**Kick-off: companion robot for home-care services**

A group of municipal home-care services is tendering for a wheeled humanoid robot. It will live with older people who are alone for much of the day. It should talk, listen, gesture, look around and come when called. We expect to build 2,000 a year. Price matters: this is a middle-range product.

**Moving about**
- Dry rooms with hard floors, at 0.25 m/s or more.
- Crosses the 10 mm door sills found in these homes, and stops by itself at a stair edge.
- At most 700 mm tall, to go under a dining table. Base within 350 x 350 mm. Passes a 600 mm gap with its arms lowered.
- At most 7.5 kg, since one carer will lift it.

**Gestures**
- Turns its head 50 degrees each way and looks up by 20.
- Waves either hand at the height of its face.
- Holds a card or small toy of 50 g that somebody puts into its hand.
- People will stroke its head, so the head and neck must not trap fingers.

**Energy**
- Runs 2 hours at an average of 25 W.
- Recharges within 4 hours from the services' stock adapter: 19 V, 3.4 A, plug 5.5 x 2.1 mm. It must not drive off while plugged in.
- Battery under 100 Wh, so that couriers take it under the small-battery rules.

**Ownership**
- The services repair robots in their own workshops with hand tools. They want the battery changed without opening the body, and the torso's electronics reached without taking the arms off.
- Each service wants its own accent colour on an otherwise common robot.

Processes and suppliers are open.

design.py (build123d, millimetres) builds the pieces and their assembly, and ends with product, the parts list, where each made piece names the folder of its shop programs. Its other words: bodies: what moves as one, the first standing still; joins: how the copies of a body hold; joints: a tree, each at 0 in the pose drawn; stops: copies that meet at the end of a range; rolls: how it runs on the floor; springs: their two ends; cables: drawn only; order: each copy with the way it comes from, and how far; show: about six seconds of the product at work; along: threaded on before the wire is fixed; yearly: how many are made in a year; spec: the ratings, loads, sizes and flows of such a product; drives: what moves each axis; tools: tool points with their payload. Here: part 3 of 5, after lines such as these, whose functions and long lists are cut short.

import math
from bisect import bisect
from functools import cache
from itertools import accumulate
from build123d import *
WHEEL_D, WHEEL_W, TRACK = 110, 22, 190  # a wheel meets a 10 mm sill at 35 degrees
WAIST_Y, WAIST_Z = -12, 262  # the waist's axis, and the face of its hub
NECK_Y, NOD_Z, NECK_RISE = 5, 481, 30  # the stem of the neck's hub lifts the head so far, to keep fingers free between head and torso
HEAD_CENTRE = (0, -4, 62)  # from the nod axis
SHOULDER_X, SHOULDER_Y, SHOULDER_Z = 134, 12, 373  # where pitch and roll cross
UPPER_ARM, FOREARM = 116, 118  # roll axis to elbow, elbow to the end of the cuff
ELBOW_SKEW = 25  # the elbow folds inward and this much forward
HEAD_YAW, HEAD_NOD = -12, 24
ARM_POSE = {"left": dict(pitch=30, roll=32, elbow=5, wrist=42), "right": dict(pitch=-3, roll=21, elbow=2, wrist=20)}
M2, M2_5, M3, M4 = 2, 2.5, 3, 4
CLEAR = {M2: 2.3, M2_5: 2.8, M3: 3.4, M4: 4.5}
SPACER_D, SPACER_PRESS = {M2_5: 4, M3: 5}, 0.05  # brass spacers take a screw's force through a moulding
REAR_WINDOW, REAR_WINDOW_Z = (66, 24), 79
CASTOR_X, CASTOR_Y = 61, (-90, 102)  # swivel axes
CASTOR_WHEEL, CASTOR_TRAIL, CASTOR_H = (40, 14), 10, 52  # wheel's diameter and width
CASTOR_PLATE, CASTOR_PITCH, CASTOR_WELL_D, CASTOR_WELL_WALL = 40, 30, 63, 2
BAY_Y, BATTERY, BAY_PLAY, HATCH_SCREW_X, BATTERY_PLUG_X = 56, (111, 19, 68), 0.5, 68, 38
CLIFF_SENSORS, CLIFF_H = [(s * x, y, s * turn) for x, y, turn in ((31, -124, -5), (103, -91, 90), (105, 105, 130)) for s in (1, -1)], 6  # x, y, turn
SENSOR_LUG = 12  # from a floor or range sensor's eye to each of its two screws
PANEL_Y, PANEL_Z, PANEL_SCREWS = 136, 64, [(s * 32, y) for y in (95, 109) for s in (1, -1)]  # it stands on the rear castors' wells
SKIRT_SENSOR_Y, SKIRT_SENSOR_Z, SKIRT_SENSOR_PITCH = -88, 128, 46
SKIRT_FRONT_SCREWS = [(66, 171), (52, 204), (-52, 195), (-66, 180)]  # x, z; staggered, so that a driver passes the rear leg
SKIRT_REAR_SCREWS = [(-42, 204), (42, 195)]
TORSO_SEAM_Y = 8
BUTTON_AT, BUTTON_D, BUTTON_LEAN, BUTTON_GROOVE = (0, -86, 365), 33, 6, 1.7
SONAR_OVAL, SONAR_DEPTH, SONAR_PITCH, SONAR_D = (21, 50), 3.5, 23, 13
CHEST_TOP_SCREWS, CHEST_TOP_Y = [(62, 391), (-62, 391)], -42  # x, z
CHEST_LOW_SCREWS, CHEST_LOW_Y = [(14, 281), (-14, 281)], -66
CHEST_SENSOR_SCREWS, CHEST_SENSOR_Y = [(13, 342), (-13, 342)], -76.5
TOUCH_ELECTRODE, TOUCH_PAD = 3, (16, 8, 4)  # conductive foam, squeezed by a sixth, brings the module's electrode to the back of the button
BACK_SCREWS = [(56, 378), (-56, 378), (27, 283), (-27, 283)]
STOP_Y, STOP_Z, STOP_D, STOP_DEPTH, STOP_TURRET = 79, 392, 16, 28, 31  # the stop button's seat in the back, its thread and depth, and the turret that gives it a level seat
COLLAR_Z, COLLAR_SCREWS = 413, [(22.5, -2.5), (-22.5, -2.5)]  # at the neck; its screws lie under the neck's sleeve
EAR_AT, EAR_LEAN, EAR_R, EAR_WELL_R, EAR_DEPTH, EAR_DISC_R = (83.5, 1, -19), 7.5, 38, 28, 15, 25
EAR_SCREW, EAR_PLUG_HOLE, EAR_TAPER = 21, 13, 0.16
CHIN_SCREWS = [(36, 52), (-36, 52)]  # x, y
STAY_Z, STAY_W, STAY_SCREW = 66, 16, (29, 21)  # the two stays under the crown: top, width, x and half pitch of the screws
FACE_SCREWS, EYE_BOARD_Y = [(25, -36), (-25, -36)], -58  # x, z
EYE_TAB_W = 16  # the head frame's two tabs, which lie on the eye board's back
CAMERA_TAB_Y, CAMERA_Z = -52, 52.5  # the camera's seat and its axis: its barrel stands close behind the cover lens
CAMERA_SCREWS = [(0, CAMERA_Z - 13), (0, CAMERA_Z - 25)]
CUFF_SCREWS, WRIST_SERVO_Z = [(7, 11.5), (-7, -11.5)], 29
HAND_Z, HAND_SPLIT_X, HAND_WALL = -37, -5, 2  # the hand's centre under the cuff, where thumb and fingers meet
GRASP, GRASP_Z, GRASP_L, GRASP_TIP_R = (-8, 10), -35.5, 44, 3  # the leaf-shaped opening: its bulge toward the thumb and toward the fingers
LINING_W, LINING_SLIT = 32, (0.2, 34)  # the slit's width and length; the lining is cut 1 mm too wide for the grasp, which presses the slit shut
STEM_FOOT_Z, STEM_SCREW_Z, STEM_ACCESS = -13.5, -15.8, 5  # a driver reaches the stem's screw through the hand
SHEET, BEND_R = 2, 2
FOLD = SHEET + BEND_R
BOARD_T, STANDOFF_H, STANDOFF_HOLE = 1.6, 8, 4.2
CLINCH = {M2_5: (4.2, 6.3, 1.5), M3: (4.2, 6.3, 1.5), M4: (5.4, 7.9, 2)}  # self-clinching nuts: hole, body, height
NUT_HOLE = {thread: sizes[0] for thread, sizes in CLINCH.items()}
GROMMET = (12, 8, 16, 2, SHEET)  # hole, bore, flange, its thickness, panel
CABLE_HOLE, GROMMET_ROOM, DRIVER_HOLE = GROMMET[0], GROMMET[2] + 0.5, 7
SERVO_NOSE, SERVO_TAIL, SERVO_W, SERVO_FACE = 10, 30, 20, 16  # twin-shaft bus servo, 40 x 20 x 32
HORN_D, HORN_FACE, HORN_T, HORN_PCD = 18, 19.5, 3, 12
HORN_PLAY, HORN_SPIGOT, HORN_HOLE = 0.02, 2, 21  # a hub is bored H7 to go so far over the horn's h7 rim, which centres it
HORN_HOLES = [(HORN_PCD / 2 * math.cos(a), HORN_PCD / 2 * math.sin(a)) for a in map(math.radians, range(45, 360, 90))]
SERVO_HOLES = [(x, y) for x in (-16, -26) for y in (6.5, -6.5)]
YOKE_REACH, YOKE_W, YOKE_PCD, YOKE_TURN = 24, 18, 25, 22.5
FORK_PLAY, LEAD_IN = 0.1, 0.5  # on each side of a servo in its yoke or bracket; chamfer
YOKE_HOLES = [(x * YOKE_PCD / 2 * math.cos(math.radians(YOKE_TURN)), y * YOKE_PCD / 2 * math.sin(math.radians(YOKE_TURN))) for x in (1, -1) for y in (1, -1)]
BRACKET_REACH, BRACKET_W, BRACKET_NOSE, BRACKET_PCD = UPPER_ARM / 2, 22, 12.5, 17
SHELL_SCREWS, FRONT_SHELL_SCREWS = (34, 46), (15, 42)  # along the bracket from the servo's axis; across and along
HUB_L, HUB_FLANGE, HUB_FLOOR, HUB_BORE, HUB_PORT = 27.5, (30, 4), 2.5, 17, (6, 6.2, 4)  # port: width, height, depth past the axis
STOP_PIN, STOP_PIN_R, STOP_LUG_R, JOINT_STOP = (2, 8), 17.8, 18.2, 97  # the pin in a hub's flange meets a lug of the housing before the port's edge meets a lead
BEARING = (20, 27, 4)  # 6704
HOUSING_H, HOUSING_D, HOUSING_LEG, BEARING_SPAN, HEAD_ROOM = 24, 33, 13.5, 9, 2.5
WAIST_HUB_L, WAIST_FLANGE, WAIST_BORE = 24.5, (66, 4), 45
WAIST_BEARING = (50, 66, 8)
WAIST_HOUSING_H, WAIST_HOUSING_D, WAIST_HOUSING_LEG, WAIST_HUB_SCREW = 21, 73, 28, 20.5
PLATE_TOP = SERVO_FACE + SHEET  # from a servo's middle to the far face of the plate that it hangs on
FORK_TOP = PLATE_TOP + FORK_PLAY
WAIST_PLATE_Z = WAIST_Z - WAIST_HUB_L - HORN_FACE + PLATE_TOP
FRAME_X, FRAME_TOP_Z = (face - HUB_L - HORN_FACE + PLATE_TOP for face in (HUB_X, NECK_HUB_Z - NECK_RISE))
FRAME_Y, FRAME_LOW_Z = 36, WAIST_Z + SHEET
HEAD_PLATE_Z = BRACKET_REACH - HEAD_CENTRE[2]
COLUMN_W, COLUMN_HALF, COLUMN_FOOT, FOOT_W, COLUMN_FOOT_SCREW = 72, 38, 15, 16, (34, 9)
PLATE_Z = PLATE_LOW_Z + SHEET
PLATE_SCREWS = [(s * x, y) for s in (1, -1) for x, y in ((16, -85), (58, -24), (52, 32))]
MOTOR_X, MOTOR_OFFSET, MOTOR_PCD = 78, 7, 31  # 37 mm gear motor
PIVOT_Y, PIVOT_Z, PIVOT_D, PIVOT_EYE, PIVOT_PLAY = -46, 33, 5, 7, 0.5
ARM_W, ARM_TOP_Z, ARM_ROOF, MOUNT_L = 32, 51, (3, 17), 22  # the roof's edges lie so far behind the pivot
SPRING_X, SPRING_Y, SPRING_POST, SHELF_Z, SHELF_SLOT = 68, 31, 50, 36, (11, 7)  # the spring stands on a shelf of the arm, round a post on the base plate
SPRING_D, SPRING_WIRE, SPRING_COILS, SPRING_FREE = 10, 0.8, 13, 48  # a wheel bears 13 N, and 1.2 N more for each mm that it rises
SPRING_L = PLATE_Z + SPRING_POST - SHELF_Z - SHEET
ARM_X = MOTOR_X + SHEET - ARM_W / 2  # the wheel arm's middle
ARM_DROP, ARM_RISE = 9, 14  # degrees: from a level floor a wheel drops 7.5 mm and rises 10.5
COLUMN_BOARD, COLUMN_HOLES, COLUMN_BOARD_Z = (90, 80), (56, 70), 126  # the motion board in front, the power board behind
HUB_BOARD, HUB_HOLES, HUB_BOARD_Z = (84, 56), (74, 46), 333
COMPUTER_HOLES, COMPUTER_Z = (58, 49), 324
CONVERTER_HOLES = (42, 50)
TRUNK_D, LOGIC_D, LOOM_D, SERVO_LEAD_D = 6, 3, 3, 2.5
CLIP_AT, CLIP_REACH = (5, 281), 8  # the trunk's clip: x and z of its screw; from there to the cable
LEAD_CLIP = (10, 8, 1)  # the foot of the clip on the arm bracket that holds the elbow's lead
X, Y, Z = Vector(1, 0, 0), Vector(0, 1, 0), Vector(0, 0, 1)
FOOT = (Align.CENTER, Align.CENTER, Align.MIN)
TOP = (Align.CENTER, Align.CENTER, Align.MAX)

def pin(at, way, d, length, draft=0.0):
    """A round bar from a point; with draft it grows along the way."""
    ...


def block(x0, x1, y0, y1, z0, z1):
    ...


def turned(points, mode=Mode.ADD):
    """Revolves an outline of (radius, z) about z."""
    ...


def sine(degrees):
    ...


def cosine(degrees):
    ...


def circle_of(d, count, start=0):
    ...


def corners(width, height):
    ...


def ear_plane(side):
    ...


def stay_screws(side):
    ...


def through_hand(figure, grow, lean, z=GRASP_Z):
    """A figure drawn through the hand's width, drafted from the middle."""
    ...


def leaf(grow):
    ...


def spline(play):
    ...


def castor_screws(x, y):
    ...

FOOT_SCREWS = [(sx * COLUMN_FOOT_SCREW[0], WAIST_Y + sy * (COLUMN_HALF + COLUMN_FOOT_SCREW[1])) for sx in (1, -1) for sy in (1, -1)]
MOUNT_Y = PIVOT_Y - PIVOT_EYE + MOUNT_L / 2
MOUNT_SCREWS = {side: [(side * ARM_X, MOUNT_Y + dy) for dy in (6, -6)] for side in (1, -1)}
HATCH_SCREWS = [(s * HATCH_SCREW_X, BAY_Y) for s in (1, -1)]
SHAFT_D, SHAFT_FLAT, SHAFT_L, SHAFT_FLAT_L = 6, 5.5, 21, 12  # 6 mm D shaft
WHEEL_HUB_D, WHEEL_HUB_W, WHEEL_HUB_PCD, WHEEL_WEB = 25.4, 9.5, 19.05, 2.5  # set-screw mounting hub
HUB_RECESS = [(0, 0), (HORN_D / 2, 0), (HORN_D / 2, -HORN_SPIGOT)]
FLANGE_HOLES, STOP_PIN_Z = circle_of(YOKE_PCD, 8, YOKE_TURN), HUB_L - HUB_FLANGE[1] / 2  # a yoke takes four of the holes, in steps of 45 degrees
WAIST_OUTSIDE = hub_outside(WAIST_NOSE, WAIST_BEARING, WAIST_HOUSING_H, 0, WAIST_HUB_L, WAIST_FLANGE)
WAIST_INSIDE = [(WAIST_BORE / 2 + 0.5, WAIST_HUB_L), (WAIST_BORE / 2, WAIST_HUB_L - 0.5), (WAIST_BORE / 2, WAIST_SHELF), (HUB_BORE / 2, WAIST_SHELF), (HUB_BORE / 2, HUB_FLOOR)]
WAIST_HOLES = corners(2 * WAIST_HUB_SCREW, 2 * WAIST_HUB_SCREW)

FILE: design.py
def make_waist_hub():
    with BuildPart() as hub:
        turned([*HUB_RECESS, *WAIST_OUTSIDE, *WAIST_INSIDE, (0, HUB_FLOOR)])
        add([pin((x, y, -1), Z, CLEAR[M2], HUB_FLOOR + 2) for x, y in HORN_HOLES], mode=Mode.SUBTRACT)
        add([pin((x, y, WAIST_HUB_L), -Z, M3, WAIST_FLANGE[1]) for x, y in WAIST_HOLES], mode=Mode.SUBTRACT)
    return hub.part


PIN_HEAD, PIN_GROOVE, PIN_L = (8, 2), (4, 0.75), ARM_W + 3  # groove for a DIN 6799 clip
PIN_D, PIN_GROOVE_Z = PIVOT_D - 0.08, ARM_W + PIVOT_PLAY


def make_pivot_pin():
    r = PIN_D / 2
    with BuildPart() as pivot:
        turned([(0, -PIN_HEAD[1]), (PIN_HEAD[0] / 2, -PIN_HEAD[1]), (PIN_HEAD[0] / 2, 0), (r, 0), (r, PIN_GROOVE_Z), (PIN_GROOVE[0] / 2, PIN_GROOVE_Z), (PIN_GROOVE[0] / 2, PIN_GROOVE_Z + PIN_GROOVE[1]),
                (r, PIN_GROOVE_Z + PIN_GROOVE[1]), (r, PIN_L - 0.5), (r - 0.5, PIN_L), (0, PIN_L)])
    return pivot.part


def make_wheel_spring():
    with BuildPart() as spring:
        turned([(SPRING_D / 2 - SPRING_WIRE, 0), (SPRING_D / 2, 0), (SPRING_D / 2, SPRING_L), (SPRING_D / 2 - SPRING_WIRE, SPRING_L)])
    return spring.part


# ================================================================ sheet metal: M2 is tapped, larger threads are self-clinching nuts
def flat(plane, points, holes=(), windows=()):
    """One flat of a bent piece, on the plane and one sheet thick. A point's third number rounds that corner. Holes: (d, places); windows: (width, height, place)."""
    with BuildSketch(plane) as sketch:
        Polygon(*[p[:2] for p in points], align=None)
        for x, y, radius in (p for p in points if len(p) > 2):
            fillet(sketch.vertices().sort_by_distance((x, y, 0))[0], radius)
        for d, places in holes:
            with Locations(*places):
                Circle(d / 2, mode=Mode.SUBTRACT)
        for width, height, place in windows:
            with Locations(place):
                RectangleRounded(width, height, 0.5 if min(width, height) < 15 else 3, mode=Mode.SUBTRACT)
    extrude(sketch.sketch, amount=SHEET, dir=plane.z_dir)


def fold(at, outward, inside, width, angle=90):
    """A bend from the middle of a flat's edge (on the bend's outer face). Gives the plane of the next flat: y leads on from the bend, z points to its inside."""
    edge = Plane(at, x_dir=outward.cross(inside), z_dir=inside)
    section = Face(Wire.make_polygon([edge.from_local_coords(p) for p in ((-width / 2, 0, 0), (width / 2, 0, 0), (width / 2, 0, SHEET), (-width / 2, 0, SHEET))]))
    add(Solid.revolve(section, angle, Axis(Vector(at) + inside * FOLD, edge.x_dir)))
    return Plane(edge.location * Pos(0, 0, FOLD) * Rot(angle, 0, 0) * Pos(0, 0, -FOLD))


def mirrored(points):
    """The whole outline from its right half."""
    return points + [(-p[0], *p[1:]) for p in points[::-1]]


def tongue(width, length, radius=3):
    return mirrored([(width / 2, 0), (width / 2, length, radius)])


def on(plane, *points):
    """Where points of the piece fall on one of its flats."""
    return [tuple(plane.to_local_coords(Vector(p)))[:2] for p in points]


def make_base_plate():
    """It ties wheel arms and column together, steel on steel. It is cut away round the front castors' wells and the battery."""
    side, well, bay = MOTOR_X + SHEET, CASTOR_WELL_D / 2 + CASTOR_WELL_WALL + 1.5, (BATTERY[0] / 2 + 6.5, BAY_Y - 14.5)
    half = [(CASTOR_X - well, CASTOR_Y[0] - 4, 3), (CASTOR_X - well, CASTOR_Y[0] + well, well), (side, CASTOR_Y[0] + well, 1), (side, BAY_Y + 8, 4), (bay[0], BAY_Y + 8, 2), (*bay, 2)]
    with BuildPart() as plate:
        flat(Plane.XY, mirrored(half), [(NUT_HOLE[M3], HATCH_SCREWS), (CLEAR[M3], PLATE_SCREWS + MOUNT_SCREWS[1] + MOUNT_SCREWS[-1] + mirrored([(SPRING_X, SPRING_Y)])),
                                        (CLEAR[M4], FOOT_SCREWS)])
    return plate.part


def make_column_leg():
    """The front leg, about the waist's axis and on the base plate; the rear one is the same, turned. Its four ears carry the skirt."""
    height, web = WAIST_PLATE_Z - SHEET - PLATE_Z, Plane((0, -COLUMN_HALF + SHEET, -PLATE_Z), x_dir=X, z_dir=-Y)
    half, foot_x = COLUMN_W / 2, COLUMN_FOOT_SCREW[0]

    def edge(side):
        ears = sorted((z, abs(x) + 5) for x, z in SKIRT_FRONT_SCREWS if x * side > 0)
        points = [(foot_x + FOOT_W / 2, PLATE_Z + FOLD), (foot_x + FOOT_W / 2, PLATE_Z + 14), (half, PLATE_Z + 30)]
        points += [p for z, x in ears for p in ((half, z - 7), (x, z - 5, 3), (x, z + 5, 3), (half, z + 5))] + [(half, PLATE_Z + height - FOLD)]
        return [(side * p[0], *p[1:]) for p in points]

    with BuildPart() as leg:
        flat(web, edge(1) + edge(-1)[::-1], [(STANDOFF_HOLE, [(x, COLUMN_BOARD_Z + z) for x, z in corners(*COLUMN_HOLES) + corners(*CONVERTER_HOLES)]), (CLEAR[M3], SKIRT_FRONT_SCREWS),
                                             (NUT_HOLE[M3], [(-x, z) for x, z in SKIRT_REAR_SCREWS])])
        for side in (1, -1):
            foot = fold((side * foot_x, -COLUMN_HALF + SHEET, FOLD), -Z, -Y, FOOT_W)
            flat(foot, tongue(FOOT_W, COLUMN_FOOT - BEND_R, FOOT_W / 2 - 0.5), [(NUT_HOLE[M4], on(foot, (side * foot_x, -COLUMN_HALF - COLUMN_FOOT_SCREW[1], 0)))])
        top = fold((0, -COLUMN_HALF, height - FOLD), Z, Y, COLUMN_W)
        flat(top, tongue(COLUMN_W, COLUMN_FOOT - BEND_R), [(NUT_HOLE[M3], on(top, *[(s * WAIST_HOUSING_LEG, -WAIST_HOUSING_LEG, 0) for s in (1, -1)]))])
    return leg.part


def make_waist_plate():
    with BuildPart() as plate:
        flat(Plane.XY, mirrored([(COLUMN_W / 2, -COLUMN_HALF, 4), (COLUMN_W / 2, COLUMN_HALF, 4)]),
             [(HORN_HOLE, [(0, 0)]), (CLEAR[M2_5], SERVO_HOLES), (CLEAR[M3], corners(2 * WAIST_HOUSING_LEG, 2 * WAIST_HOUSING_LEG))])
    return plate.part


MOTOR_SCREWS = [(x, WHEEL_D / 2 + MOTOR_OFFSET + z) for x, z in circle_of(MOTOR_PCD, 6, 30) if abs(x) > 1]


@cache
def make_left_wheel_arm():
    """It carries the gear motor and rocks on the pivot pin. Going down, its shelf meets the base plate; going up, its roof meets the horns of the mount."""
    (front, back), bend, axle, sole = (PIVOT_Y + y for y in ARM_ROOF), ARM_TOP_Z - FOLD, WHEEL_D / 2, SHELF_Z + FOLD
    shelf = (SPRING_Y - 8, PIVOT_Y + (PIVOT_Z - PLATE_Z + (SHELF_Z - PIVOT_Z) * cosine(ARM_DROP)) / sine(ARM_DROP))
    with BuildPart() as arm:
        flat(Plane((ARM_X, 0, ARM_TOP_Z - SHEET)), mirrored([(ARM_W / 2 - FOLD, front), (ARM_W / 2 - FOLD, back)]))
        for side in (1, -1):
            fold((ARM_X + side * (ARM_W / 2 - FOLD), (front + back) / 2, ARM_TOP_Z), X * side, -Z, back - front)
        eye = [(back, bend), (front, bend), (front, bend - 4), (PIVOT_Y - PIVOT_EYE, PIVOT_Z + 5, 5), (PIVOT_Y - PIVOT_EYE, PIVOT_Z - PIVOT_EYE, 5)]
        tail = [(back, PIVOT_Z - PIVOT_EYE), (shelf[0] - 4, sole + 2), (shelf[0], sole + 2), (shelf[0], sole), (shelf[1], sole), (shelf[1], sole + 12, 4)]
        pivot = (PIVOT_D, [(PIVOT_Y, PIVOT_Z)])
        flat(Plane.YZ.offset(MOTOR_X), eye + tail + [(19, axle + 21, 4), (-19, axle + 21, 4), (back + 4, bend - 2), (back, bend - 2)], [pivot, (12.4, [(0, axle)]), (CLEAR[M3], MOTOR_SCREWS)])
        flat(Plane.YZ.offset(ARM_X - ARM_W / 2), eye + [(back, PIVOT_Z - PIVOT_EYE, 8)], [pivot])
        seat = fold((MOTOR_X + SHEET, sum(shelf) / 2, sole), -Z, -X, shelf[1] - shelf[0])
        flat(seat, tongue(shelf[1] - shelf[0], 2 * (MOTOR_X - BEND_R - SPRING_X) - 1), windows=[(*SHELF_SLOT, *on(seat, (SPRING_X, SPRING_Y + (SHELF_SLOT[0] - SHELF_SLOT[1]) / 2, 0)))])
    return arm.part


def make_right_wheel_arm():
    with BuildPart() as arm:
        add(make_left_wheel_arm().mirror(Plane.YZ))
    return arm.part

def make_wheel_mount():
    """y = 0 is the pivot's axis."""
    half, axis, top, back = ARM_W / 2 - SHEET - PIVOT_PLAY, PIVOT_Z - PLATE_Z, ARM_TOP_Z + 2 - PLATE_Z, MOUNT_L - PIVOT_EYE
    horn = ARM_ROOF[0] * cosine(ARM_RISE) - (ARM_TOP_Z - PIVOT_Z) * sine(ARM_RISE)
    cheek = [(-PIVOT_EYE, FOLD), (back, FOLD), (back, axis + 1, 3), (horn, axis + 11, 3), (horn, top, 1), (-PIVOT_EYE, top, 3)]
    with BuildPart() as mount:
        flat(Plane.XY, mirrored([(half - FOLD, -PIVOT_EYE), (half - FOLD, back)]), [(NUT_HOLE[M3], [(0, y - PIVOT_Y) for _, y in MOUNT_SCREWS[1]])])
        for side in (1, -1):
            fold((side * (half - FOLD), MOUNT_Y - PIVOT_Y, 0), X * side, Z, MOUNT_L)
            flat(Plane.YZ.offset(side * (half - SHEET / 2) - SHEET / 2), cheek, [(PIVOT_D, [(0, axis)])])
    return mount.part


SWITCH_X, LAMP_X, JACK_X, CLIMATE_X, CLIMATE_Z, PANEL_ROW_Z = 20, 3, -9.5, -24, 90, 80
LAMP_HOLE, LAMP_L = 6.5, 14


def make_rear_panel():
    width = REAR_WINDOW[0] + 6
    with BuildPart() as panel:
        flat(Plane.XY.offset(PANEL_Z), mirrored([(width / 2, PANEL_SCREWS[0][1] - 5, 3), (width / 2, PANEL_Y - FOLD)]), [(CLEAR[M3], PANEL_SCREWS)])
        face = fold((0, PANEL_Y - FOLD, PANEL_Z), Y, Z, width)
        switch, lamp, jack, vent, screw = on(face, *[(x, 0, PANEL_ROW_Z) for x in (SWITCH_X, LAMP_X, JACK_X)], (CLIMATE_X, 0, CLIMATE_Z - 12), (CLIMATE_X, 0, CLIMATE_Z))
        flat(face, tongue(width, REAR_WINDOW[1] + 4), [(8.2, [jack]), (LAMP_HOLE, [lamp]), (M2, [screw]), (5, [vent])], [(19.2, 12.9, switch)])
    return panel.part


MIC_SCREW_Z, LOOM_Y = 394, NECK_Y + 18.5
ARM_LEAD_AT, ARM_CABLE_AT = (52, 329), (SHOULDER_Y - 24, SHOULDER_Z)  # x, z in the back; y, z in the sides
HUB_BOARD_SCREWS = [(x, HUB_BOARD_Z + z) for x, z in corners(*HUB_HOLES)]
COMPUTER_SCREWS = [(x, COMPUTER_Z + z) for x, z in corners(*COMPUTER_HOLES)]
HOUSING_HOLES = corners(2 * HOUSING_LEG, 2 * HOUSING_LEG)
NECK_SERVO = Plane((0, NECK_Y, FRAME_TOP_Z - PLATE_TOP), x_dir=Y, z_dir=Z).location


def shoulder_servo(side):
    return Plane((side * (FRAME_X - PLATE_TOP), SHOULDER_Y, SHOULDER_Z), x_dir=Z, z_dir=X * side).location


def servo_seat(plane, servo):
    """The holes that a servo and the bearing housing over it need in a flat."""
    return [(d, on(plane, *[(servo * Pos(x, y, 0)).position for x, y in places])) for d, places in ((HORN_HOLE, [(0, 0)]), (CLEAR[M2_5], SERVO_HOLES), (NUT_HOLE[M2_5], HOUSING_HOLES))]


def make_torso_frame():
    low, top, side_low, side_top, lip_low = FRAME_LOW_Z + FOLD, FRAME_TOP_Z - FOLD, 341, 399, 378
    top_half, low_half, edge = 46, 32, FRAME_X - FOLD
    with BuildPart() as frame:
        half = [(low_half, low), (low_half, low + 8), (56, 300), (edge - 5, side_low), (edge, side_low), (edge, side_top), (top_half + 4, side_top), (top_half + 4, top - 4), (top_half, top - 4), (top_half, top)]
        flat(Plane((0, FRAME_Y, 0), x_dir=X, z_dir=-Y), mirrored(half),
             [(NUT_HOLE[M3], BACK_SCREWS), (DRIVER_HOLE, CHEST_TOP_SCREWS + CHEST_LOW_SCREWS), (STANDOFF_HOLE, [*HUB_BOARD_SCREWS, *COMPUTER_SCREWS, CLIP_AT]), (CABLE_HOLE, mirrored([ARM_LEAD_AT]))],
             [(44, 16, (0, 374))])
        roof = fold((0, FRAME_Y, top), Z, -Y, 2 * top_half)
        flat(roof, mirrored([(top_half, 0), (top_half, 34, 4), (20, 46), (14, 58, 4)]),
             servo_seat(roof, NECK_SERVO) + [(NUT_HOLE[M2_5], on(roof, *[(x, y, 0) for x, y in COLLAR_SCREWS])), (DRIVER_HOLE, on(roof, *[(x, WAIST_Y + y, 0) for x, y in WAIST_HOLES if y > 0])),
                                             (CABLE_HOLE, on(roof, (0, LOOM_Y, 0)))])
        floor = fold((0, FRAME_Y, low), -Z, -Y, 2 * low_half)
        flat(floor, mirrored([(low_half, 0), (low_half, FRAME_Y - CHEST_LOW_Y - 2 * FOLD)]), [(CLEAR[M3], on(floor, *[(x, WAIST_Y + y, 0) for x, y in WAIST_HOLES])), (WAIST_BORE, on(floor, (0, WAIST_Y, 0)))])
        lip = fold((0, CHEST_LOW_Y + FOLD, FRAME_LOW_Z), -Y, Z, 2 * low_half)
        flat(lip, tongue(2 * low_half, 19, 8), [(CLEAR[M3], on(lip, *[(x, 0, z) for x, z in CHEST_LOW_SCREWS]))])
        for side in (1, -1):
            wall = fold((side * edge, FRAME_Y, (side_low + side_top) / 2), X * side, -Y, side_top - side_low)
            front = CHEST_TOP_Y + FOLD
            shape = [(FRAME_Y - FOLD, side_low), (-4, side_low), (-24, 361), (-24, lip_low), (front, lip_low), (front, side_top), (FRAME_Y - FOLD, side_top)]
            flat(wall, on(wall, *[(0, y, z) for y, z in shape]),
                 servo_seat(wall, shoulder_servo(side)) + [(CABLE_HOLE, on(wall, (0, *ARM_CABLE_AT))), (STANDOFF_HOLE, on(wall, (0, TORSO_SEAM_Y, MIC_SCREW_Z)))])
            lip = fold((side * FRAME_X, front, (lip_low + side_top) / 2), -Y, -X * side, side_top - lip_low)
            flat(lip, tongue(side_top - lip_low, 18), [(CLEAR[M3], on(lip, (side * CHEST_TOP_SCREWS[0][0], 0, CHEST_TOP_SCREWS[0][1])))])
    return frame.part


def make_yoke():
    """It is screwed to both discs of a servo; z is the servo's axis."""
    edge, reach = HORN_FACE + FORK_PLAY + SHEET - FOLD, YOKE_REACH - FOLD
    with BuildPart() as yoke:
        flat(Plane((-YOKE_REACH, 0, 0), x_dir=Z, z_dir=X), mirrored([(edge, -YOKE_W / 2), (edge, YOKE_W / 2)]), [(CABLE_HOLE, [(0, 0)]), (CLEAR[M2_5], YOKE_HOLES)])
        for side in (1, -1):
            cheek = fold((-YOKE_REACH, 0, side * edge), Z * side, X, YOKE_W)
            flat(cheek, tongue(YOKE_W, reach + YOKE_W / 2, YOKE_W / 2 - 1), [(CLEAR[M2], [(x, reach + y) for x, y in HORN_HOLES])])
    return yoke.part


def servo_bracket(web_holes, eared):
    """A U on the tail of a servo, in the servo's coordinates. With ears, the front half of the upper arm is screwed to it."""
    edge, root = FORK_TOP - FOLD, BRACKET_REACH - FOLD
    across_arm, along = FRONT_SHELL_SCREWS
    with BuildPart() as bracket:
        flat(Plane((-BRACKET_REACH, 0, 0), x_dir=Z, z_dir=X), mirrored([(edge, -BRACKET_W / 2), (edge, BRACKET_W / 2)]), [web_holes])
        for side in (1, -1):
            cheek = fold((-BRACKET_REACH, 0, side * edge), Z * side, X, BRACKET_W)
            ears = [(BRACKET_W / 2, root - along - 5), (across_arm + 4, root - along - 4, 2), (across_arm + 4, root - along + 4, 2), (BRACKET_W / 2, root - along + 5)] * (eared and side > 0)
            fixing = (2.6, [(s * across_arm, root - along) for s in (1, -1)]) if ears else (NUT_HOLE[M3], [(0, root - x) for x in SHELL_SCREWS])
            flat(cheek, mirrored([(BRACKET_W / 2, 0), *ears, (BRACKET_W / 2, root - BRACKET_NOSE, 3)]), [(CLEAR[M2_5], [(y, root + x) for x, y in SERVO_HOLES]), fixing])
    return bracket.part


def make_arm_bracket():
    return servo_bracket((CLEAR[M3], circle_of(BRACKET_PCD, 2, ELBOW_SKEW) + circle_of(BRACKET_PCD, 2, -ELBOW_SKEW)), True)


def make_servo_bracket():
    return servo_bracket((NUT_HOLE[M3], circle_of(BRACKET_PCD, 2)), False)


SMALL_SERVO, SMALL_SERVO_NOSE, SMALL_SERVO_EARS = (23.3, 12.1, 25.3), 6.1, (-19.5, 8.5)


def make_wrist_carrier():
    """A stirrup under the elbow's yoke that holds the wrist servo and the cuff."""
    half, outside, low = 12, 20, WRIST_SERVO_Z - FOREARM
    edge, height = outside - FOLD, -YOKE_REACH - low - 2 * FOLD
    with BuildPart() as carrier:
        flat(Plane.XY.offset(low), [(-half, -edge), (half, -edge), (half, -12), (23.5, -6, 2), (23.5, 6, 2), (half, 12), (half, edge), (-half, edge)],
             [(M2, [(-x, 0) for x in SMALL_SERVO_EARS]), (NUT_HOLE[M3], CUFF_SCREWS)], [(SMALL_SERVO[0] + 0.4, SMALL_SERVO[1] + 0.5, (SMALL_SERVO[0] / 2 - SMALL_SERVO_NOSE, 0))])
        for side in (1, -1):
            stay = fold((0, side * edge, low), Y * side, Z, 2 * half)
            flat(stay, mirrored([(half, 0), (half, height)]), windows=[(half, height - 16, (0, height / 2))])
            lip = fold((0, side * outside, -YOKE_REACH - FOLD), Z, -Y * side, 2 * half)
            flat(lip, tongue(2 * half, edge - 6.5, 2), [(GROMMET_ROOM, on(lip, (0, 0, 0))), (NUT_HOLE[M2_5], on(lip, *[(y, x, 0) for x, y in YOKE_HOLES if x * side > 0]))])
    return carrier.part


def make_head_frame():
    top, axis_y = HEAD_PLATE_Z + SHEET, -HEAD_CENTRE[1]
    seat = ear_plane(1).offset(-EAR_DEPTH).origin
    edge = seat.X + (top - seat.Z) * math.tan(math.radians(EAR_LEAN)) - FOLD * math.tan(math.radians(45 + EAR_LEAN / 2))
    ear_half, eye_edge, eye_x, eye_w = EAR_SCREW + 5, EYE_BOARD_Y + BOARD_T + FOLD, FACE_SCREWS[0][0], EYE_TAB_W
    with BuildPart() as frame:
        half = [(10, CAMERA_TAB_Y + FOLD), (10, -40), (eye_x - eye_w / 2, -40), (eye_x - eye_w / 2, eye_edge), (eye_x + eye_w / 2, eye_edge), (eye_x + eye_w / 2, eye_edge + 6), (62, -38, 4), (edge - 4, EAR_AT[1] - ear_half),
                (edge, EAR_AT[1] - ear_half), (edge, EAR_AT[1] + ear_half), (edge - 6, EAR_AT[1] + ear_half), (44, 58, 6), (8, 76, 6)]
        flat(Plane.XY.offset(HEAD_PLATE_Z), mirrored(half),
             [(CLEAR[M3], [(x, axis_y + y) for x, y in circle_of(BRACKET_PCD, 2)]), (NUT_HOLE[M3], CHIN_SCREWS)], [(36, 50, (s * (FORK_TOP + 17.5), 6)) for s in (1, -1)])
        mast = fold((0, CAMERA_TAB_Y + FOLD, HEAD_PLATE_Z), -Y, Z, 20)
        flat(mast, tongue(20, CAMERA_Z + 5), [(M2, on(mast, *[(x, 0, z) for x, z in CAMERA_SCREWS]))])
        for side in (1, -1):
            tab = fold((side * eye_x, eye_edge, top), -Y, -Z, eye_w)
            flat(tab, tongue(eye_w, top - FOLD - FACE_SCREWS[0][1] + 5), [(2.6, on(tab, (side * eye_x, 0, FACE_SCREWS[0][1])))])
            tab = fold((side * edge, EAR_AT[1], top), X * side, -Z, 2 * ear_half, 90 + EAR_LEAN)
            flat(tab, tongue(2 * ear_half, 22), [(d, on(tab, *[ear_plane(side).from_local_coords((x, 0, 0)) for x in places])) for d, places in ((M2, (EAR_SCREW, -EAR_SCREW)), (EAR_PLUG_HOLE, (0,)))])
    return frame.part


def make_crown_stay():
    """It hangs under the crown, and is screwed to the nod servo's bracket through the ear's opening. So the crown goes on last, over the plugged leads."""
    axis_y, screw_z, (screw_x, half) = -HEAD_CENTRE[1], SHELL_SCREWS[1] - HEAD_CENTRE[2], STAY_SCREW
    with BuildPart() as stay:
        flat(Plane((FORK_TOP, axis_y, 0), x_dir=Y, z_dir=X), mirrored([(STAY_W / 2, screw_z - 6, 5), (STAY_W / 2, STAY_Z - FOLD)]), [(CLEAR[M3], [(0, screw_z)])])
        top, reach = fold((FORK_TOP, axis_y, STAY_Z - FOLD), Z, X, STAY_W), screw_x - FORK_TOP - FOLD
        flat(top, mirrored([(STAY_W / 2, 0), (STAY_W / 2, reach - 4), (half + 4, reach - 4, 2), (half + 4, reach + 4, 2)]), [(2.6, on(top, *[(x, y, 0) for x, y in stay_screws(1)]))])
    return stay.part


# ================================================================ circuit boards, bare
EYE_BOARD = mirrored([(32, -41), (50, -24), (50, 10), (45, 15)])  # x, z in the head
EAR_BOARD_D, EAR_SPEAKER_Y = 52, -17
POWER_PLUGS = {"battery": (-28, -21), "thermistor": (-40, -3), "charger": (-40, 8), "motion": (-38, 24), "switch": (-16, -35), "converter": (33, -10), "waist": (40, 22), "trunk": (2, 32), "logic": (-17, 34),
               "lamp": (-32, -11.5), "status": (-41, -22)}
MAIN_FUSE_AT = (-8, -21)
POWER_PEGS = [(2.4, [MAIN_FUSE_AT]), (3, [(POWER_PLUGS["converter"][0] + s * 8, POWER_PLUGS["converter"][1] - 3.2) for s in (1, -1)])]  # of the fuse's holder and the converter's socket
MOTION_PLUGS = {"power": (38, 24), "climate": (-38, 24), "status": (15, 33), "distance": (0, 33), "front range": (0, -34),
                **{f"{name} {plug}": (side * x, y) for name, side in (("left", 1), ("right", -1))
                   for plug, x, y in (("rear cliff", 38, 11), ("side cliff", 38, 1.5), ("side range", 38, -8), ("motor", 38, -21), ("front cliff", 19, -34), ("front range", 9.5, -34))}}
HUB_PLUGS = {"trunk": (3, -27), "logic": (18, -22), "stop": (13, 3), "computer": (-3, 13), "head": (0, 23), "nod": (-21, 22), "yaw": (21, 22),
             **{f"{name} {joint}": (x, y) for name, x in (("left", -36), ("right", 36)) for joint, y in (("pitch", 12), ("roll", 0), ("elbow", -12))}}
EYE_PLUGS = {"loom": (-38, 8), "camera": (38, 8), "left ear": (42, -14), "right ear": (-42, -14)}  # on its back
PLUG_H = 8


def bare_board(shape, holes):
    with BuildPart() as board:
        with BuildSketch():
            add(shape)
            for d, places in holes:
                with Locations(*places):
                    Circle(d / 2, mode=Mode.SUBTRACT)
        extrude(amount=BOARD_T)
    return board.part


def make_motion_board():
    return bare_board(Face.make_rect(*COLUMN_BOARD), [(3.2, corners(*COLUMN_HOLES))])


def make_power_board():
    return bare_board(Face.make_rect(*COLUMN_BOARD), [(3.2, corners(*COLUMN_HOLES)), *POWER_PEGS])


def make_hub_board():
    return bare_board(Face.make_rect(*HUB_BOARD), [(3.2, corners(*HUB_HOLES))])


def make_eye_board():
    return bare_board(Face(Wire.make_polygon(EYE_BOARD)), [(2.7, FACE_SCREWS)])


def make_ear_board():
    return bare_board(Face(Wire.make_circle(EAR_BOARD_D / 2)), [(2.7, [(EAR_SCREW, 0), (-EAR_SCREW, 0)])])


# ================================================================ bought parts
SERVO_THREAD = 5


def make_servo_case():
    with BuildPart() as case:
        with Locations(((SERVO_NOSE - SERVO_TAIL) / 2, 0, 0)):
            Box(SERVO_NOSE + SERVO_TAIL, SERVO_W, 2 * SERVO_FACE)
        fillet(case.edges().filter_by(Axis.Z), 1.5)
        chamfer([edge for face in case.faces().filter_by(Axis.Z) for edge in face.edges()], LEAD_IN)
        Hole(3.05)
        add([pin((x, y, s * SERVO_FACE), -Z * s, M2_5, SERVO_THREAD) for x, y in SERVO_HOLES for s in (1, -1)], mode=Mode.SUBTRACT)
        with Locations((-SERVO_TAIL, 0, 6), (-SERVO_TAIL, 0, -6)):  # two keyed three-pin bus sockets
            Box(6, 10, 5, mode=Mode.SUBTRACT)
    return case.part


def make_servo_output():
    r, inner = (HORN_D - HORN_PLAY) / 2, HORN_FACE - HORN_T
    with BuildPart() as output:
        half = [(3, inner), (r, inner), (r, HORN_FACE - LEAD_IN), (r - LEAD_IN, HORN_FACE), (0, HORN_FACE)]
        turned([(x, -z) for x, z in half[::-1]] + half)
        add([pin((x, y, s * HORN_FACE), -Z * s, M2, HORN_T) for x, y in HORN_HOLES for s in (1, -1)], mode=Mode.SUBTRACT)
    return output.part


def make_wrist_servo_case():
    """The ears lie on z = 0, the output points to +z."""
    length, width, height = SMALL_SERVO
    middle = SMALL_SERVO_NOSE - length / 2
    with BuildPart() as case:
        with Locations((middle, 0, 7)):
            Box(length, width, height - 3, align=TOP)
        with Locations((middle, 0, 0)):
            Box(32.5, width, 2.5, align=FOOT)
        Cylinder(5.8, 10.6, align=FOOT)
        add([pin((x, 0, 0), Z, CLEAR[M2], 2.5) for x in SMALL_SERVO_EARS] + [pin((0, 0, 8.6), Z, 4.9, 2)], mode=Mode.SUBTRACT)
    return case.part


def make_wrist_servo_output():
    with BuildPart() as output:
        add(Solid.extrude(spline(0).moved(Pos(0, 0, 8.7)), Z * 5.1))
        add(pin((0, 0, 9.6), Z, M2, 5), mode=Mode.SUBTRACT)
    return output.part


def make_gear_motor():
    with BuildPart() as motor:
        with Locations((0, -MOTOR_OFFSET, 0)):
            Cylinder(18.5, 24, align=TOP)  # gearbox
            Cylinder(17.25, 54.8, align=TOP)
            Cylinder(7, 67.8, align=TOP)  # encoder magnet
            with Locations((0, -11, -54.8)):
                Box(15, 6, 9.5, align=TOP)  # six-pin socket
            with PolarLocations(MOTOR_PCD / 2, 6, 30):
                Cylinder(M3 / 2, 7, mode=Mode.SUBTRACT)
        Cylinder(6, 6, align=FOOT)
        Cylinder(SHAFT_D / 2 + 0.03, 12, mode=Mode.SUBTRACT)
    return motor.part


def make_gear_motor_shaft():
    with BuildPart() as shaft:
        add(pin((0, 0, -5.9), Z, SHAFT_D, SHAFT_L + 5.9))
        chamfer(shaft.edges().group_by(Axis.Z)[-1], 0.5)
        add(block(-4, 4, SHAFT_FLAT - SHAFT_D / 2, 4, SHAFT_L - SHAFT_FLAT_L, SHAFT_L + 1), mode=Mode.SUBTRACT)
    return shaft.part


def make_wheel_hub():
    with BuildPart() as hub:
        turned([(SHAFT_D / 2 + 0.02, 0), (WHEEL_HUB_D / 2, 0), (WHEEL_HUB_D / 2, -WHEEL_HUB_W), (SHAFT_D / 2 + 0.02, -WHEEL_HUB_W)])
        with PolarLocations(WHEEL_HUB_PCD / 2, 6):
            Hole(M3 / 2)
        add(pin((0, 0, -WHEEL_HUB_W / 2), Y, M3, WHEEL_HUB_D), mode=Mode.SUBTRACT)
    return hub.part


CASTOR_RACE, CASTOR_RACE_Z, CASTOR_AXLE_D = 28, CASTOR_H - 6, 5  # z = 0 is the floor


def make_castor_plate():
    with BuildPart() as plate:
        with BuildSketch(Plane.XY.offset(CASTOR_H)):
            RectangleRounded(CASTOR_PLATE, CASTOR_PLATE, 4)
            with Locations(*castor_screws(0, 0)):
                Circle(CLEAR[M3] / 2, mode=Mode.SUBTRACT)
        extrude(amount=-SHEET)
        turned([(0, CASTOR_H - 1), (CASTOR_RACE / 2, CASTOR_H - 1), (CASTOR_RACE / 2, CASTOR_RACE_Z), (3, CASTOR_RACE_Z), (3, CASTOR_RACE_Z - 3.1), (5, CASTOR_RACE_Z - 3.1), (5, CASTOR_RACE_Z - 4.5), (0, CASTOR_RACE_Z - 4.5)])
    return plate.part


def make_castor_fork():
    (d, width), crown = CASTOR_WHEEL, CASTOR_RACE_Z - 3
    with BuildPart() as fork:
        turned([(3.05, crown), (CASTOR_RACE / 2, crown), (CASTOR_RACE / 2, CASTOR_RACE_Z - 0.05), (3.05, CASTOR_RACE_Z - 0.05)])
        for x in (width / 2 + 0.3, -width / 2 - 1.8):
            with BuildSketch(Plane.YZ.offset(x)):
                Polygon((-10, crown + 1), (CASTOR_TRAIL - 4, d / 2 - 3), (CASTOR_TRAIL + 5, d / 2), (10, crown + 1), align=None)
                with Locations((CASTOR_TRAIL, d / 2)):
                    Circle(5.5)
            extrude(amount=1.5)
        add(pin((-width / 2 - 3, CASTOR_TRAIL, d / 2), X, CASTOR_AXLE_D, width + 6))
    return fork.part


def make_castor_wheel():
    d, width = CASTOR_WHEEL
    with BuildPart() as wheel:
        Cylinder(d / 2, width)
        fillet(wheel.edges().filter_by(GeomType.CIRCLE), 4)
        Hole(CASTOR_AXLE_D / 2 + 0.05)
    return wheel.part


def bearing_ring(sizes, outer):
    bore, outside, width = sizes
    split = bore / 2 + 0.35 * (outside - bore) / 2
    a, b = (split + 0.05, outside / 2) if outer else (bore / 2, split)
    with BuildPart() as ring:
        turned([(a, 0), (b, 0), (b, width), (a, width)])
    return ring.part


def make_battery():
    with BuildPart() as pack:
        Box(*BATTERY, align=FOOT)
        fillet(pack.edges().filter_by(Axis.X), 9)
    return pack.part


def foam_pad(size):
    with BuildPart() as pad:
        Box(*size, align=FOOT)
    return pad.part


def make_hand_lining():
    """Sponge rubber that fills the grasp, with a slit for a card. It pulls out sideways."""
    (slit, length), half = LINING_SLIT, LINING_W / 2
    with BuildPart() as lining:
        add(through_hand(leaf, 0, 1) & block(-30, 30, -half, half, -80, 0))
        add([block(HAND_SPLIT_X - slit / 2, HAND_SPLIT_X + slit / 2, -half - 1, half + 1, GRASP_Z - length / 2, GRASP_Z + length / 2),
             pin((0, 0, STEM_SCREW_Z), -Z, STEM_ACCESS, 4)], mode=Mode.SUBTRACT)  # the slit, and room for the screw's head
    return lining.part


def module(board, holes, hole_d, *parts):
    """A bought board with screw holes: its outline and its parts are boxes (x0, x1, y0, y1, z0, z1)."""
    with BuildPart() as unit:
        add([block(*box) for box in (board, *parts)])
        add([pin((x, y, board[4]), Z, hole_d, board[5] - board[4]) for x, y in holes], mode=Mode.SUBTRACT)
    return unit.part


def make_computer():
    return module((-42, 42, -29, 29, 0, BOARD_T), corners(*COMPUTER_HOLES), 3.2, (-14, 14, -14, 14, 1, 9), (28, 42, -16, 16, 1, 8), (-24, 24, 21, 26, 1, 9), (-42, -30, -10, 10, 1, 5))


def make_converter():
    return module((-26, 26, -30, 30, 0, BOARD_T), corners(*CONVERTER_HOLES), 3.2, (-16, 16, -28, 28, 1, 22), (17, 25, -14, 14, 1, 12))


def make_range_sensor():
    return module((-SENSOR_LUG - 3, SENSOR_LUG + 3, -3, 3, 0, 2), mirrored([(SENSOR_LUG, 0)]), 2.6, (-7, 7, -4.5, 4.5, 0, 10))


def make_cliff_sensor():
    return module((-SENSOR_LUG - 3, SENSOR_LUG + 3, -3, 3, 0, 2), mirrored([(SENSOR_LUG, 0)]), 2.6, (-7, 7, -4.5, 4.5, 0.5 - CLIFF_H, 2))


def make_distance_sensor():
    half = SKIRT_SENSOR_PITCH / 2
    return module((-half - 3, half + 3, -4, 4, 0, 2), [(half, 0), (-half, 0)], 2.6, (-15, 15, -6, 6, -10, 2))


def make_presence_sensor():
    """Its eye lies behind the lens. Its electrode lies behind the button, with a lamp on each side."""
    x, key = CHEST_SENSOR_SCREWS[0][0], BUTTON_AT[2] - CHEST_SENSOR_SCREWS[0][1]
    lamps = [(at - 0.8, at + 0.8, key - 1.6, key + 1.6, -1.1, 1) for at in (-11, 11)]
    return module((-x - 4, x + 4, -10, 34, 0, BOARD_T), [(x, 0), (-x, 0)], 2.6, (-4, 4, -8, 0, -7, 1), (-9, 9, key - 9, key + 9, -TOUCH_ELECTRODE, 1), *lamps)


def make_climate_sensor():
    return module((-6, 6, -18, 4, 0, BOARD_T), [(0, 0)], CLEAR[M2], (-5, 5, -17, -7, 1, 5), (-1.5, 1.5, -13.5, -10.5, -1, 1))


def make_microphone():
    return module((-4, 4, -4, 14, 0, BOARD_T), [(0, 0)], 3.2, (-4, 4, 10, 19, 0, 4))


def make_camera():
    with BuildPart() as camera:
        add(module((-9, 9, CAMERA_Z - 30, CAMERA_Z + 7, 0, BOARD_T), CAMERA_SCREWS, CLEAR[M2], (-5, 5, CAMERA_Z - 5, CAMERA_Z + 5, 1, 5)))
        add(pin((0, CAMERA_Z, 4), Z, 7, 5.5))
    return camera.part


def make_sonar():
    with BuildPart() as sonar:
        with Locations((0, 0, -SONAR_DEPTH - 8)):
            Box(15, 40, BOARD_T, align=TOP)
            with Locations((0, SONAR_PITCH / 2), (0, -SONAR_PITCH / 2)):
                Cylinder(SONAR_D / 2 - 0.05, 8.5, align=FOOT)
                with Locations((0, 0, 8.5)):
                    Hole(SONAR_D / 2 - 1, 1)  # the gauze lies inside the can's rim
            with Locations((-3.5, 0)):
                Cylinder(2.1, 7.5, align=FOOT)  # infrared receiver
    return sonar.part


def make_speaker():
    with BuildPart() as speaker:
        turned([(0, -1.5), (15.6, -0.7), (15.6, 0), (18, 0), (18, -1.5), (14.5, -3), (8, -3), (8, -5.5), (0, -5.5)])
    return speaker.part


def make_main_switch():
    with BuildPart() as switch:
        Box(19, 12.7, 11, align=TOP)
        Box(7.8, 4.8, 17.1, align=TOP)
        Box(21, 15, 2, align=FOOT)
        Box(16.6, 10, 5, align=FOOT)
    return switch.part


def make_stop_button():
    """The back's turret lies under z = 0."""
    r, head = STOP_D / 2, STOP_TURRET / 2 - 1
    with BuildPart() as button:
        turned([(0, -STOP_DEPTH), (r, -STOP_DEPTH), (r, 0), (r + 3, 0), (r + 3, 2), (r + 1, 2), (r + 1, 7), (head, 9), (head, 16), (head - 3, 19), (0, 20)])
    return button.part


def make_stop_nut():
    with BuildPart() as nut:
        with BuildSketch():
            RegularPolygon(STOP_D / 2 + 1.5, 6, major_radius=False)
            Circle(STOP_D / 2, mode=Mode.SUBTRACT)
        extrude(amount=3)
    return nut.part


def make_charging_socket():
    with BuildPart() as socket:
        turned([(0, -13), (3.25, -13), (3.25, -8), (4, -8), (4, 0), (5, 0), (5, 2), (2.85, 2), (2.85, -7), (1.05, -7), (1.05, 1), (0, 1)])
    return socket.part


def make_charge_lamp():
    """The panel lies under z = 0, between its bezel and its barb."""
    r = LAMP_HOLE / 2 - 0.05
    with BuildPart() as lamp:
        turned([(0, -LAMP_L), (r - 0.4, -LAMP_L), (r - 0.4, -6), (r + 0.4, -SHEET), (r, -SHEET), (r, 0), (4, 0), (3.6, 1.2), (2.5, 1.2), (1.5, 2.8), (0, 3.2)])
    return lamp.part


POST_FLATS, POST_THREAD, WASHER = 5.5, 8, (3.7, 11, 0.8)


def make_spring_post():
    with BuildPart() as post:
        with BuildSketch():
            RegularPolygon(POST_FLATS / 2, 6, major_radius=False, rotation=30)
        extrude(amount=SPRING_POST)
        add([pin((0, 0, 0), Z, M3, POST_THREAD), pin((0, 0, SPRING_POST), -Z, M3, POST_THREAD)], mode=Mode.SUBTRACT)
    return post.part


def make_seat_washer():
    hole, outside, thickness = WASHER
    with BuildPart() as washer:
        Cylinder(outside / 2, thickness, align=FOOT)
        Hole(hole / 2)
    return washer.part


def make_socket_nut():
    with BuildPart() as nut:
        with BuildSketch():
            RegularPolygon(6.5, 6, major_radius=False)
            Circle(4, mode=Mode.SUBTRACT)
        extrude(amount=4)
    return nut.part


def make_standoff():
    with BuildPart() as standoff:
        turned([(M3 / 2, 0), (STANDOFF_HOLE / 2, 0), (STANDOFF_HOLE / 2, STANDOFF_H), (M3 / 2, STANDOFF_H)])
    return standoff.part


def grommet(hole, bore, flange, thick, panel):
    """The panel lies under z = 0."""
    r, edge = flange / 2, 0.3 * thick
    with BuildPart() as ring:
        turned([(bore / 2, thick), (r - edge, thick), (r, thick - edge), (r, 0), (hole / 2, 0), (hole / 2, -panel), (r, -panel), (r, edge - panel - thick), (r - edge, -panel - thick), (bore / 2, -panel - thick)])
    return ring.part


GRIP_PITCH = 3  # between the two bores of a strain relief


def cable_grip(*cables):
    """A split grommet whose waist closes on two cables, so that a joint can't pull at the plugs."""
    _, bore, _, thick, panel = GROMMET
    with BuildPart() as grip:
        add(grommet(*GROMMET))
        add(pin((0, 0, 0), -Z, bore + 1, panel))
        add([pin((s * GRIP_PITCH / 2, 0, 0), -Z, d, panel) for s, d in zip((1, -1), cables)], mode=Mode.SUBTRACT)
    return grip.part


def make_cable_clip():
    """A P-clip; the cable runs along y."""
    r, wall = TRUNK_D / 2, BOARD_T / 2
    with BuildPart() as clip:
        add([block(-CLIP_REACH, 3.5, -4, 4, 0, 2 * wall), pin((-CLIP_REACH, -4, r + wall), Y, 2 * (r + wall) - 0.1, 8)])
        add([pin((0, 0, 0), Z, CLEAR[M3], 2 * wall), pin((-CLIP_REACH, -4, r + wall), Y, 2 * r, 8)], mode=Mode.SUBTRACT)
    return clip.part


def make_lead_clip():
    """The lead runs along x, and is pressed in through the slit."""
    (length, _, foot), r = LEAD_CLIP, SERVO_LEAD_D / 2
    with BuildPart() as clip:
        Box(*LEAD_CLIP, align=FOOT)
        add(pin((2 - length / 2, 0, foot + r), X, 2 * r + 1.6, length - 4))
        add([pin((-length / 2, 0, foot + r - 0.05), X, 2 * r, length), block(-length, length, -0.8, 0.8, foot + r, foot + 3 * r)], mode=Mode.SUBTRACT)
    return clip.part


def spacer(thread, length):
    with BuildPart() as sleeve:
        Cylinder(SPACER_D[thread] / 2, length, align=FOOT)
        Hole(thread / 2 + 0.1)
    return sleeve.part


def make_stop_pin():
    with BuildPart() as dowel:
        Cylinder(STOP_PIN[0] / 2, STOP_PIN[1], align=FOOT)
        chamfer(dowel.edges().filter_by(GeomType.CIRCLE), 0.2)
    return dowel.part


def clinch_nut(thread):
    hole, body, height = CLINCH[thread]
    with BuildPart() as nut:
        turned([(thread / 2, -0.9), (hole / 2, -0.9), (hole / 2, 0), (body / 2, 0), (body / 2, height), (thread / 2, height)])
    return nut.part


SET_SCREW_L = 6


def make_set_screw():
    with BuildPart() as screw:
        turned([(0, -SET_SCREW_L), (0.38 * M3, -SET_SCREW_L), (M3 / 2, 0.12 * M3 - SET_SCREW_L), (M3 / 2, 0), (0, 0)])
        with BuildSketch():
            RegularPolygon(0.75, 6, major_radius=False)
        extrude(amount=-2.3, mode=Mode.SUBTRACT)
    return screw.part


def make_e_clip():
    with BuildPart() as clip:
        turned([(PIN_GROOVE[0] / 2, 0), (4.5, 0), (4.5, 0.7), (PIN_GROOVE[0] / 2, 0.7)])
        add(block(0, 5, -1.7, 1.7, -1, 1), mode=Mode.SUBTRACT)
    return clip.part


PAN_HEADS = {M2: (4, 1.6), M2_5: (5, 2.1), M3: (5.6, 2.4), M4: (8, 3.1), 2.2: (4.2, 1.8), 2.9: (5.5, 2.4)}


def pan_screw(d, length):
    head, height = PAN_HEADS[d]
    tip = (0.1 * d, 0.8 * d) if d in (2.2, 2.9) else (0.38 * d, 0.12 * d)
    with BuildPart() as screw:
        turned([(0, -length), (tip[0], -length), (d / 2, tip[1] - length), (d / 2, 0), (head / 2, 0), (head / 2, 0.45 * height), (0.3 * head, height), (0, height)])
        with Locations((0, 0, height)):
            Box(0.5 * head, 0.12 * head, height, mode=Mode.SUBTRACT)
            Box(0.12 * head, 0.5 * head, height, mode=Mode.SUBTRACT)
    return screw.part


# ================================================================ the links' frames, as drawn
HOME, SIDES = Location(), (("left", 1), ("right", -1))
NECK = Pos(0, NECK_Y, NOD_Z) * Rot(0, 0, HEAD_YAW)
NOD = NECK * Rot(-HEAD_NOD, 0, 0)
SKULL = NOD * Pos(*HEAD_CENTRE)


def arm_frames(name):
    """Shoulder, upper arm, elbow, forearm and hand. The right arm's frames are turned half round, so that +x is the outer side on both."""
    side, pose = (1, -1)[name == "right"], ARM_POSE[name]
    shoulder = Pos(side * SHOULDER_X, SHOULDER_Y, SHOULDER_Z) * Rot(-pose["pitch"], 0, 0) * Rot(0, 0, 90 - 90 * side)
    upper = shoulder * Rot(0, -pose["roll"], 0)
    elbow = upper * Pos(0, 0, -UPPER_ARM) * Rot(0, 0, side * ELBOW_SKEW)
    forearm = elbow * Rot(0, pose["elbow"], 0)
    return shoulder, upper, elbow, forearm, forearm * Pos(0, 0, -FOREARM) * Rot(0, 0, -side * pose["wrist"])


def point(frame, at=(0, 0, 0)):
    return [round(v, 3) for v in (frame * Pos(*at)).position]


def heading(frame, way):
    return [round(v, 5) for v in ((frame * Pos(*way)).position - frame.position).normalized()]


def stand(at, z_dir, x_dir=None):
    return Plane(at, x_dir=x_dir, z_dir=z_dir).location


# ================================================================ the copies, in the order in which they go together
PLACES, BODIES, JOINS, JOINTS, DRIVES, TOOLS, STOPS, SPRINGS, TYRES = {}, {"base": []}, [], [], [], [], [], [], []


def place(piece, at, body):
    """Adds a copy of a piece to a body and gives its name."""
    PLACES.setdefault(piece, []).append(at)
    BODIES.setdefault(body, []).append(f"{piece}-{len(PLACES[piece])}")
    return BODIES[body][-1]


def join(how, copy, *others):
    JOINS.extend([copy, other, how] for other in others)


def hinge(name, on, moves, frame, axis, limits=None, drawn=0):
    JOINTS.append({"name": name, "type": "hinge", "on": on, "moves": moves, "at": point(frame), "axis": heading(frame, axis), **({"range": [v - drawn for v in limits]} if limits else {})})

class Bench:
    """A sub-assembly. Places and ways are given in its frame; a way points to where the copy comes from."""

    def __init__(self, body, frame=HOME):
        self.body, self.frame, self.steps = body, frame, []

    def put(self, copies, way=None, travel=0):
        self.steps.append({"put": copies, **({"from": heading(self.frame, way), "travel": travel} if travel else {})})

    def fit(self, piece, at=HOME, way=None, travel=0):
        copy = place(piece, self.frame * at, self.body)
        self.put([copy], way, travel)
        return copy

    def fit_along(self, piece, at, travel):
        """The piece goes in along its own z."""
        return self.fit(piece, at, heading(at, Z), travel)

    def fasten(self, screw, seats, way, travel=25):
        self.put([place(screw, self.frame * stand(seat, way), self.body) for seat in seats], way, travel)

    def take(self, name, other, way, travel):
        self.steps.append({"group": name, "steps": other.steps})
        self.put([f"@{name}"], way, travel)

    def on(self, body, frame):
        """The same sub-assembly, for copies of another body or frame."""
        view = Bench(body, frame)
        view.steps = self.steps
        return view

    def grommets(self, sheet, seats, way, piece="Grommet", x_dir=None):
        copies = [place(piece, self.frame * stand(seat, way, x_dir), self.body) for seat in seats]
        self.put(copies, way, 7)
        join("snap", sheet, *copies)  # it is laid round the threaded leads, and squeezed through its hole

    def nuts(self, sheet, thread, seats, way, aside=None):
        """Self-clinching nuts, on the face that looks along the way; into a U they come from so far aside."""
        copies = [place(f"Clinch nut M{thread}", self.frame * stand(seat, way), self.body) for seat in seats]
        self.put(copies, way, 3)
        if aside:
            self.steps[-1] = {"put": copies, "path": [[round(length * v, 3) for v in heading(self.frame, leg)] for leg, length in ((way, 3), (aside, aside.length))]}
        join("press", sheet, *copies)  # the sheet flows into the shank's undercut, which is drawn plain

    def spacers(self, moulding, thread, length, places):
        """Pressed into a moulding that lies on z = 0."""
        copies = [place(f"Spacer M{thread}x{length}", self.frame * Pos(*at), self.body) for at in places]
        self.put(copies, Z, 6)
        join("press", moulding, *copies)

    def standoffs(self, sheet, seats, way):
        copies = [place("Standoff", self.frame * stand(seat, way), self.body) for seat in seats]
        self.put(copies, -way, 12)
        join("press", sheet, *copies)

    def bearings(self, kind, housing, moving, seats):
        """Ball bearings, bonded into a moulding; a seat is a z and a way. Gives their inner rings, which belong to the moving body."""
        inner_rings = []
        for z, way in seats:
            outer, inner = (place(f"{kind} bearing {ring}", self.frame * Pos(0, 0, z), body) for ring, body in (("outer ring", self.body), ("inner ring", moving)))
            self.put([outer, inner], way, 25)
            join("glue", outer, housing)
            inner_rings.append(inner)
        return inner_rings

    def board(self, piece, way, seats):
        """A board on the standoffs at these seats."""
        self.fit_along(piece, stand(sum(seats, Vector()) / len(seats) + way * STANDOFF_H, way, X * -way.Y), 10)
        self.fasten("Screw M3x5", [seat + way * (STANDOFF_H + BOARD_T) for seat in seats], way, 20)


SERVO_RATINGS = {"Body servo": (0.6, 2), "Light servo": (0.3, 1), "Wrist servo": (0.07, 0.23)}  # running and stall N m
SERVO_SPEEDS = {"waist": 45, "yaw": 90, "nod": 60, "pitch": 90, "roll": 90, "elbow": 90, "wrist": 120}  # degrees a second


def servo(bench, kind, joint, case, output, way, travel):
    """Case and output are each a body and a place."""
    parts = [place(f"{kind} {part}", at, body) for part, (body, at) in (("case", case), ("output", output))]
    bench.put(parts, way, travel)
    DRIVES.append({"joint": joint, "by": parts, **dict(zip(("rated", "peak"), SERVO_RATINGS[kind])), "speed": SERVO_SPEEDS[joint.split()[-1]]})


def servo_screws(bench, body, at, sides=(1,)):
    for side in sides:
        bench.on(body, at).fasten("Screw M2.5x6", [(x, y, side * (PLATE_TOP if len(sides) == 1 else FORK_TOP)) for x, y in SERVO_HOLES], Z * side, 10)


def horn_screws(bench, body, at, thickness, sides=(1,)):
    for side in sides:
        bench.on(body, at).fasten("Screw M2x5", [(x, y, side * (HORN_FACE + thickness)) for x, y in HORN_HOLES], Z * side, 55 if len(sides) == 1 else 10)


def output_bearing(bench, kind, joint, case, output, turn=0):
    """Housing, bearings and hub over a servo, which is thus left only the torque. The horn centres the hub, and the hub the housing, before that is screwed down."""
    (fixed, at), (moving, turned_to) = case, output
    seats = [(WAIST_HOUSING_H - WAIST_BEARING[2], Z)] if kind == "Waist" else [(HOUSING_H - BEARING[2], Z), (HOUSING_H - BEARING[2] - BEARING_SPAN, -Z)]
    housed = Bench(fixed, at * Pos(0, 0, PLATE_TOP) * Rot(0, 0, turn))
    inner_rings = housed.bearings(kind, housed.fit(f"{kind} housing"), moving, seats)  # the epoxy sets after the housing's screws are tight
    bench.on(fixed, at).take(f"{joint} bearing", housed, Z, 12)
    hub = bench.on(moving, turned_to).fit("Neck hub" if moving == "neck" else f"{kind} hub", Pos(0, 0, HORN_FACE), Z, 30)
    horn_screws(bench, moving, turned_to, HUB_FLOOR)
    join("glue", hub, *inner_rings)
    if kind == "Joint":
        bench.on(fixed, at).fasten("Screw M2.5x25", [(x, y, PLATE_TOP + HOUSING_H - HEAD_ROOM) for x, y in HOUSING_HOLES], Z, 30)
        join("press", hub, bench.on(moving, turned_to).fit_along("Stop pin", stand((0, STOP_PIN_R - STOP_PIN[1], HORN_FACE + STOP_PIN_Z), Y), 8))


def grommeted_yoke(body, at):
    bench = Bench(body, at)
    bench.grommets(bench.fit("Yoke"), [(SHEET - YOKE_REACH, 0, 0)], X)
    return bench


def nutted_bracket(piece, body, at, cheeks=(), web=False, places=SHELL_SCREWS):
    """A servo's bracket with nuts in these cheeks, and in its web."""
    bench = Bench(body, at)
    bracket = bench.fit(piece)
    for side in cheeks:
        bench.nuts(bracket, M3, [(-along, 0, side * (FORK_TOP - SHEET)) for along in places], -Z * side, Y * 70)
    if web:
        bench.nuts(bracket, M3, [(SHEET - BRACKET_REACH, 0, z) for z, _ in circle_of(BRACKET_PCD, 2)], X, Y * 70)
    return bench
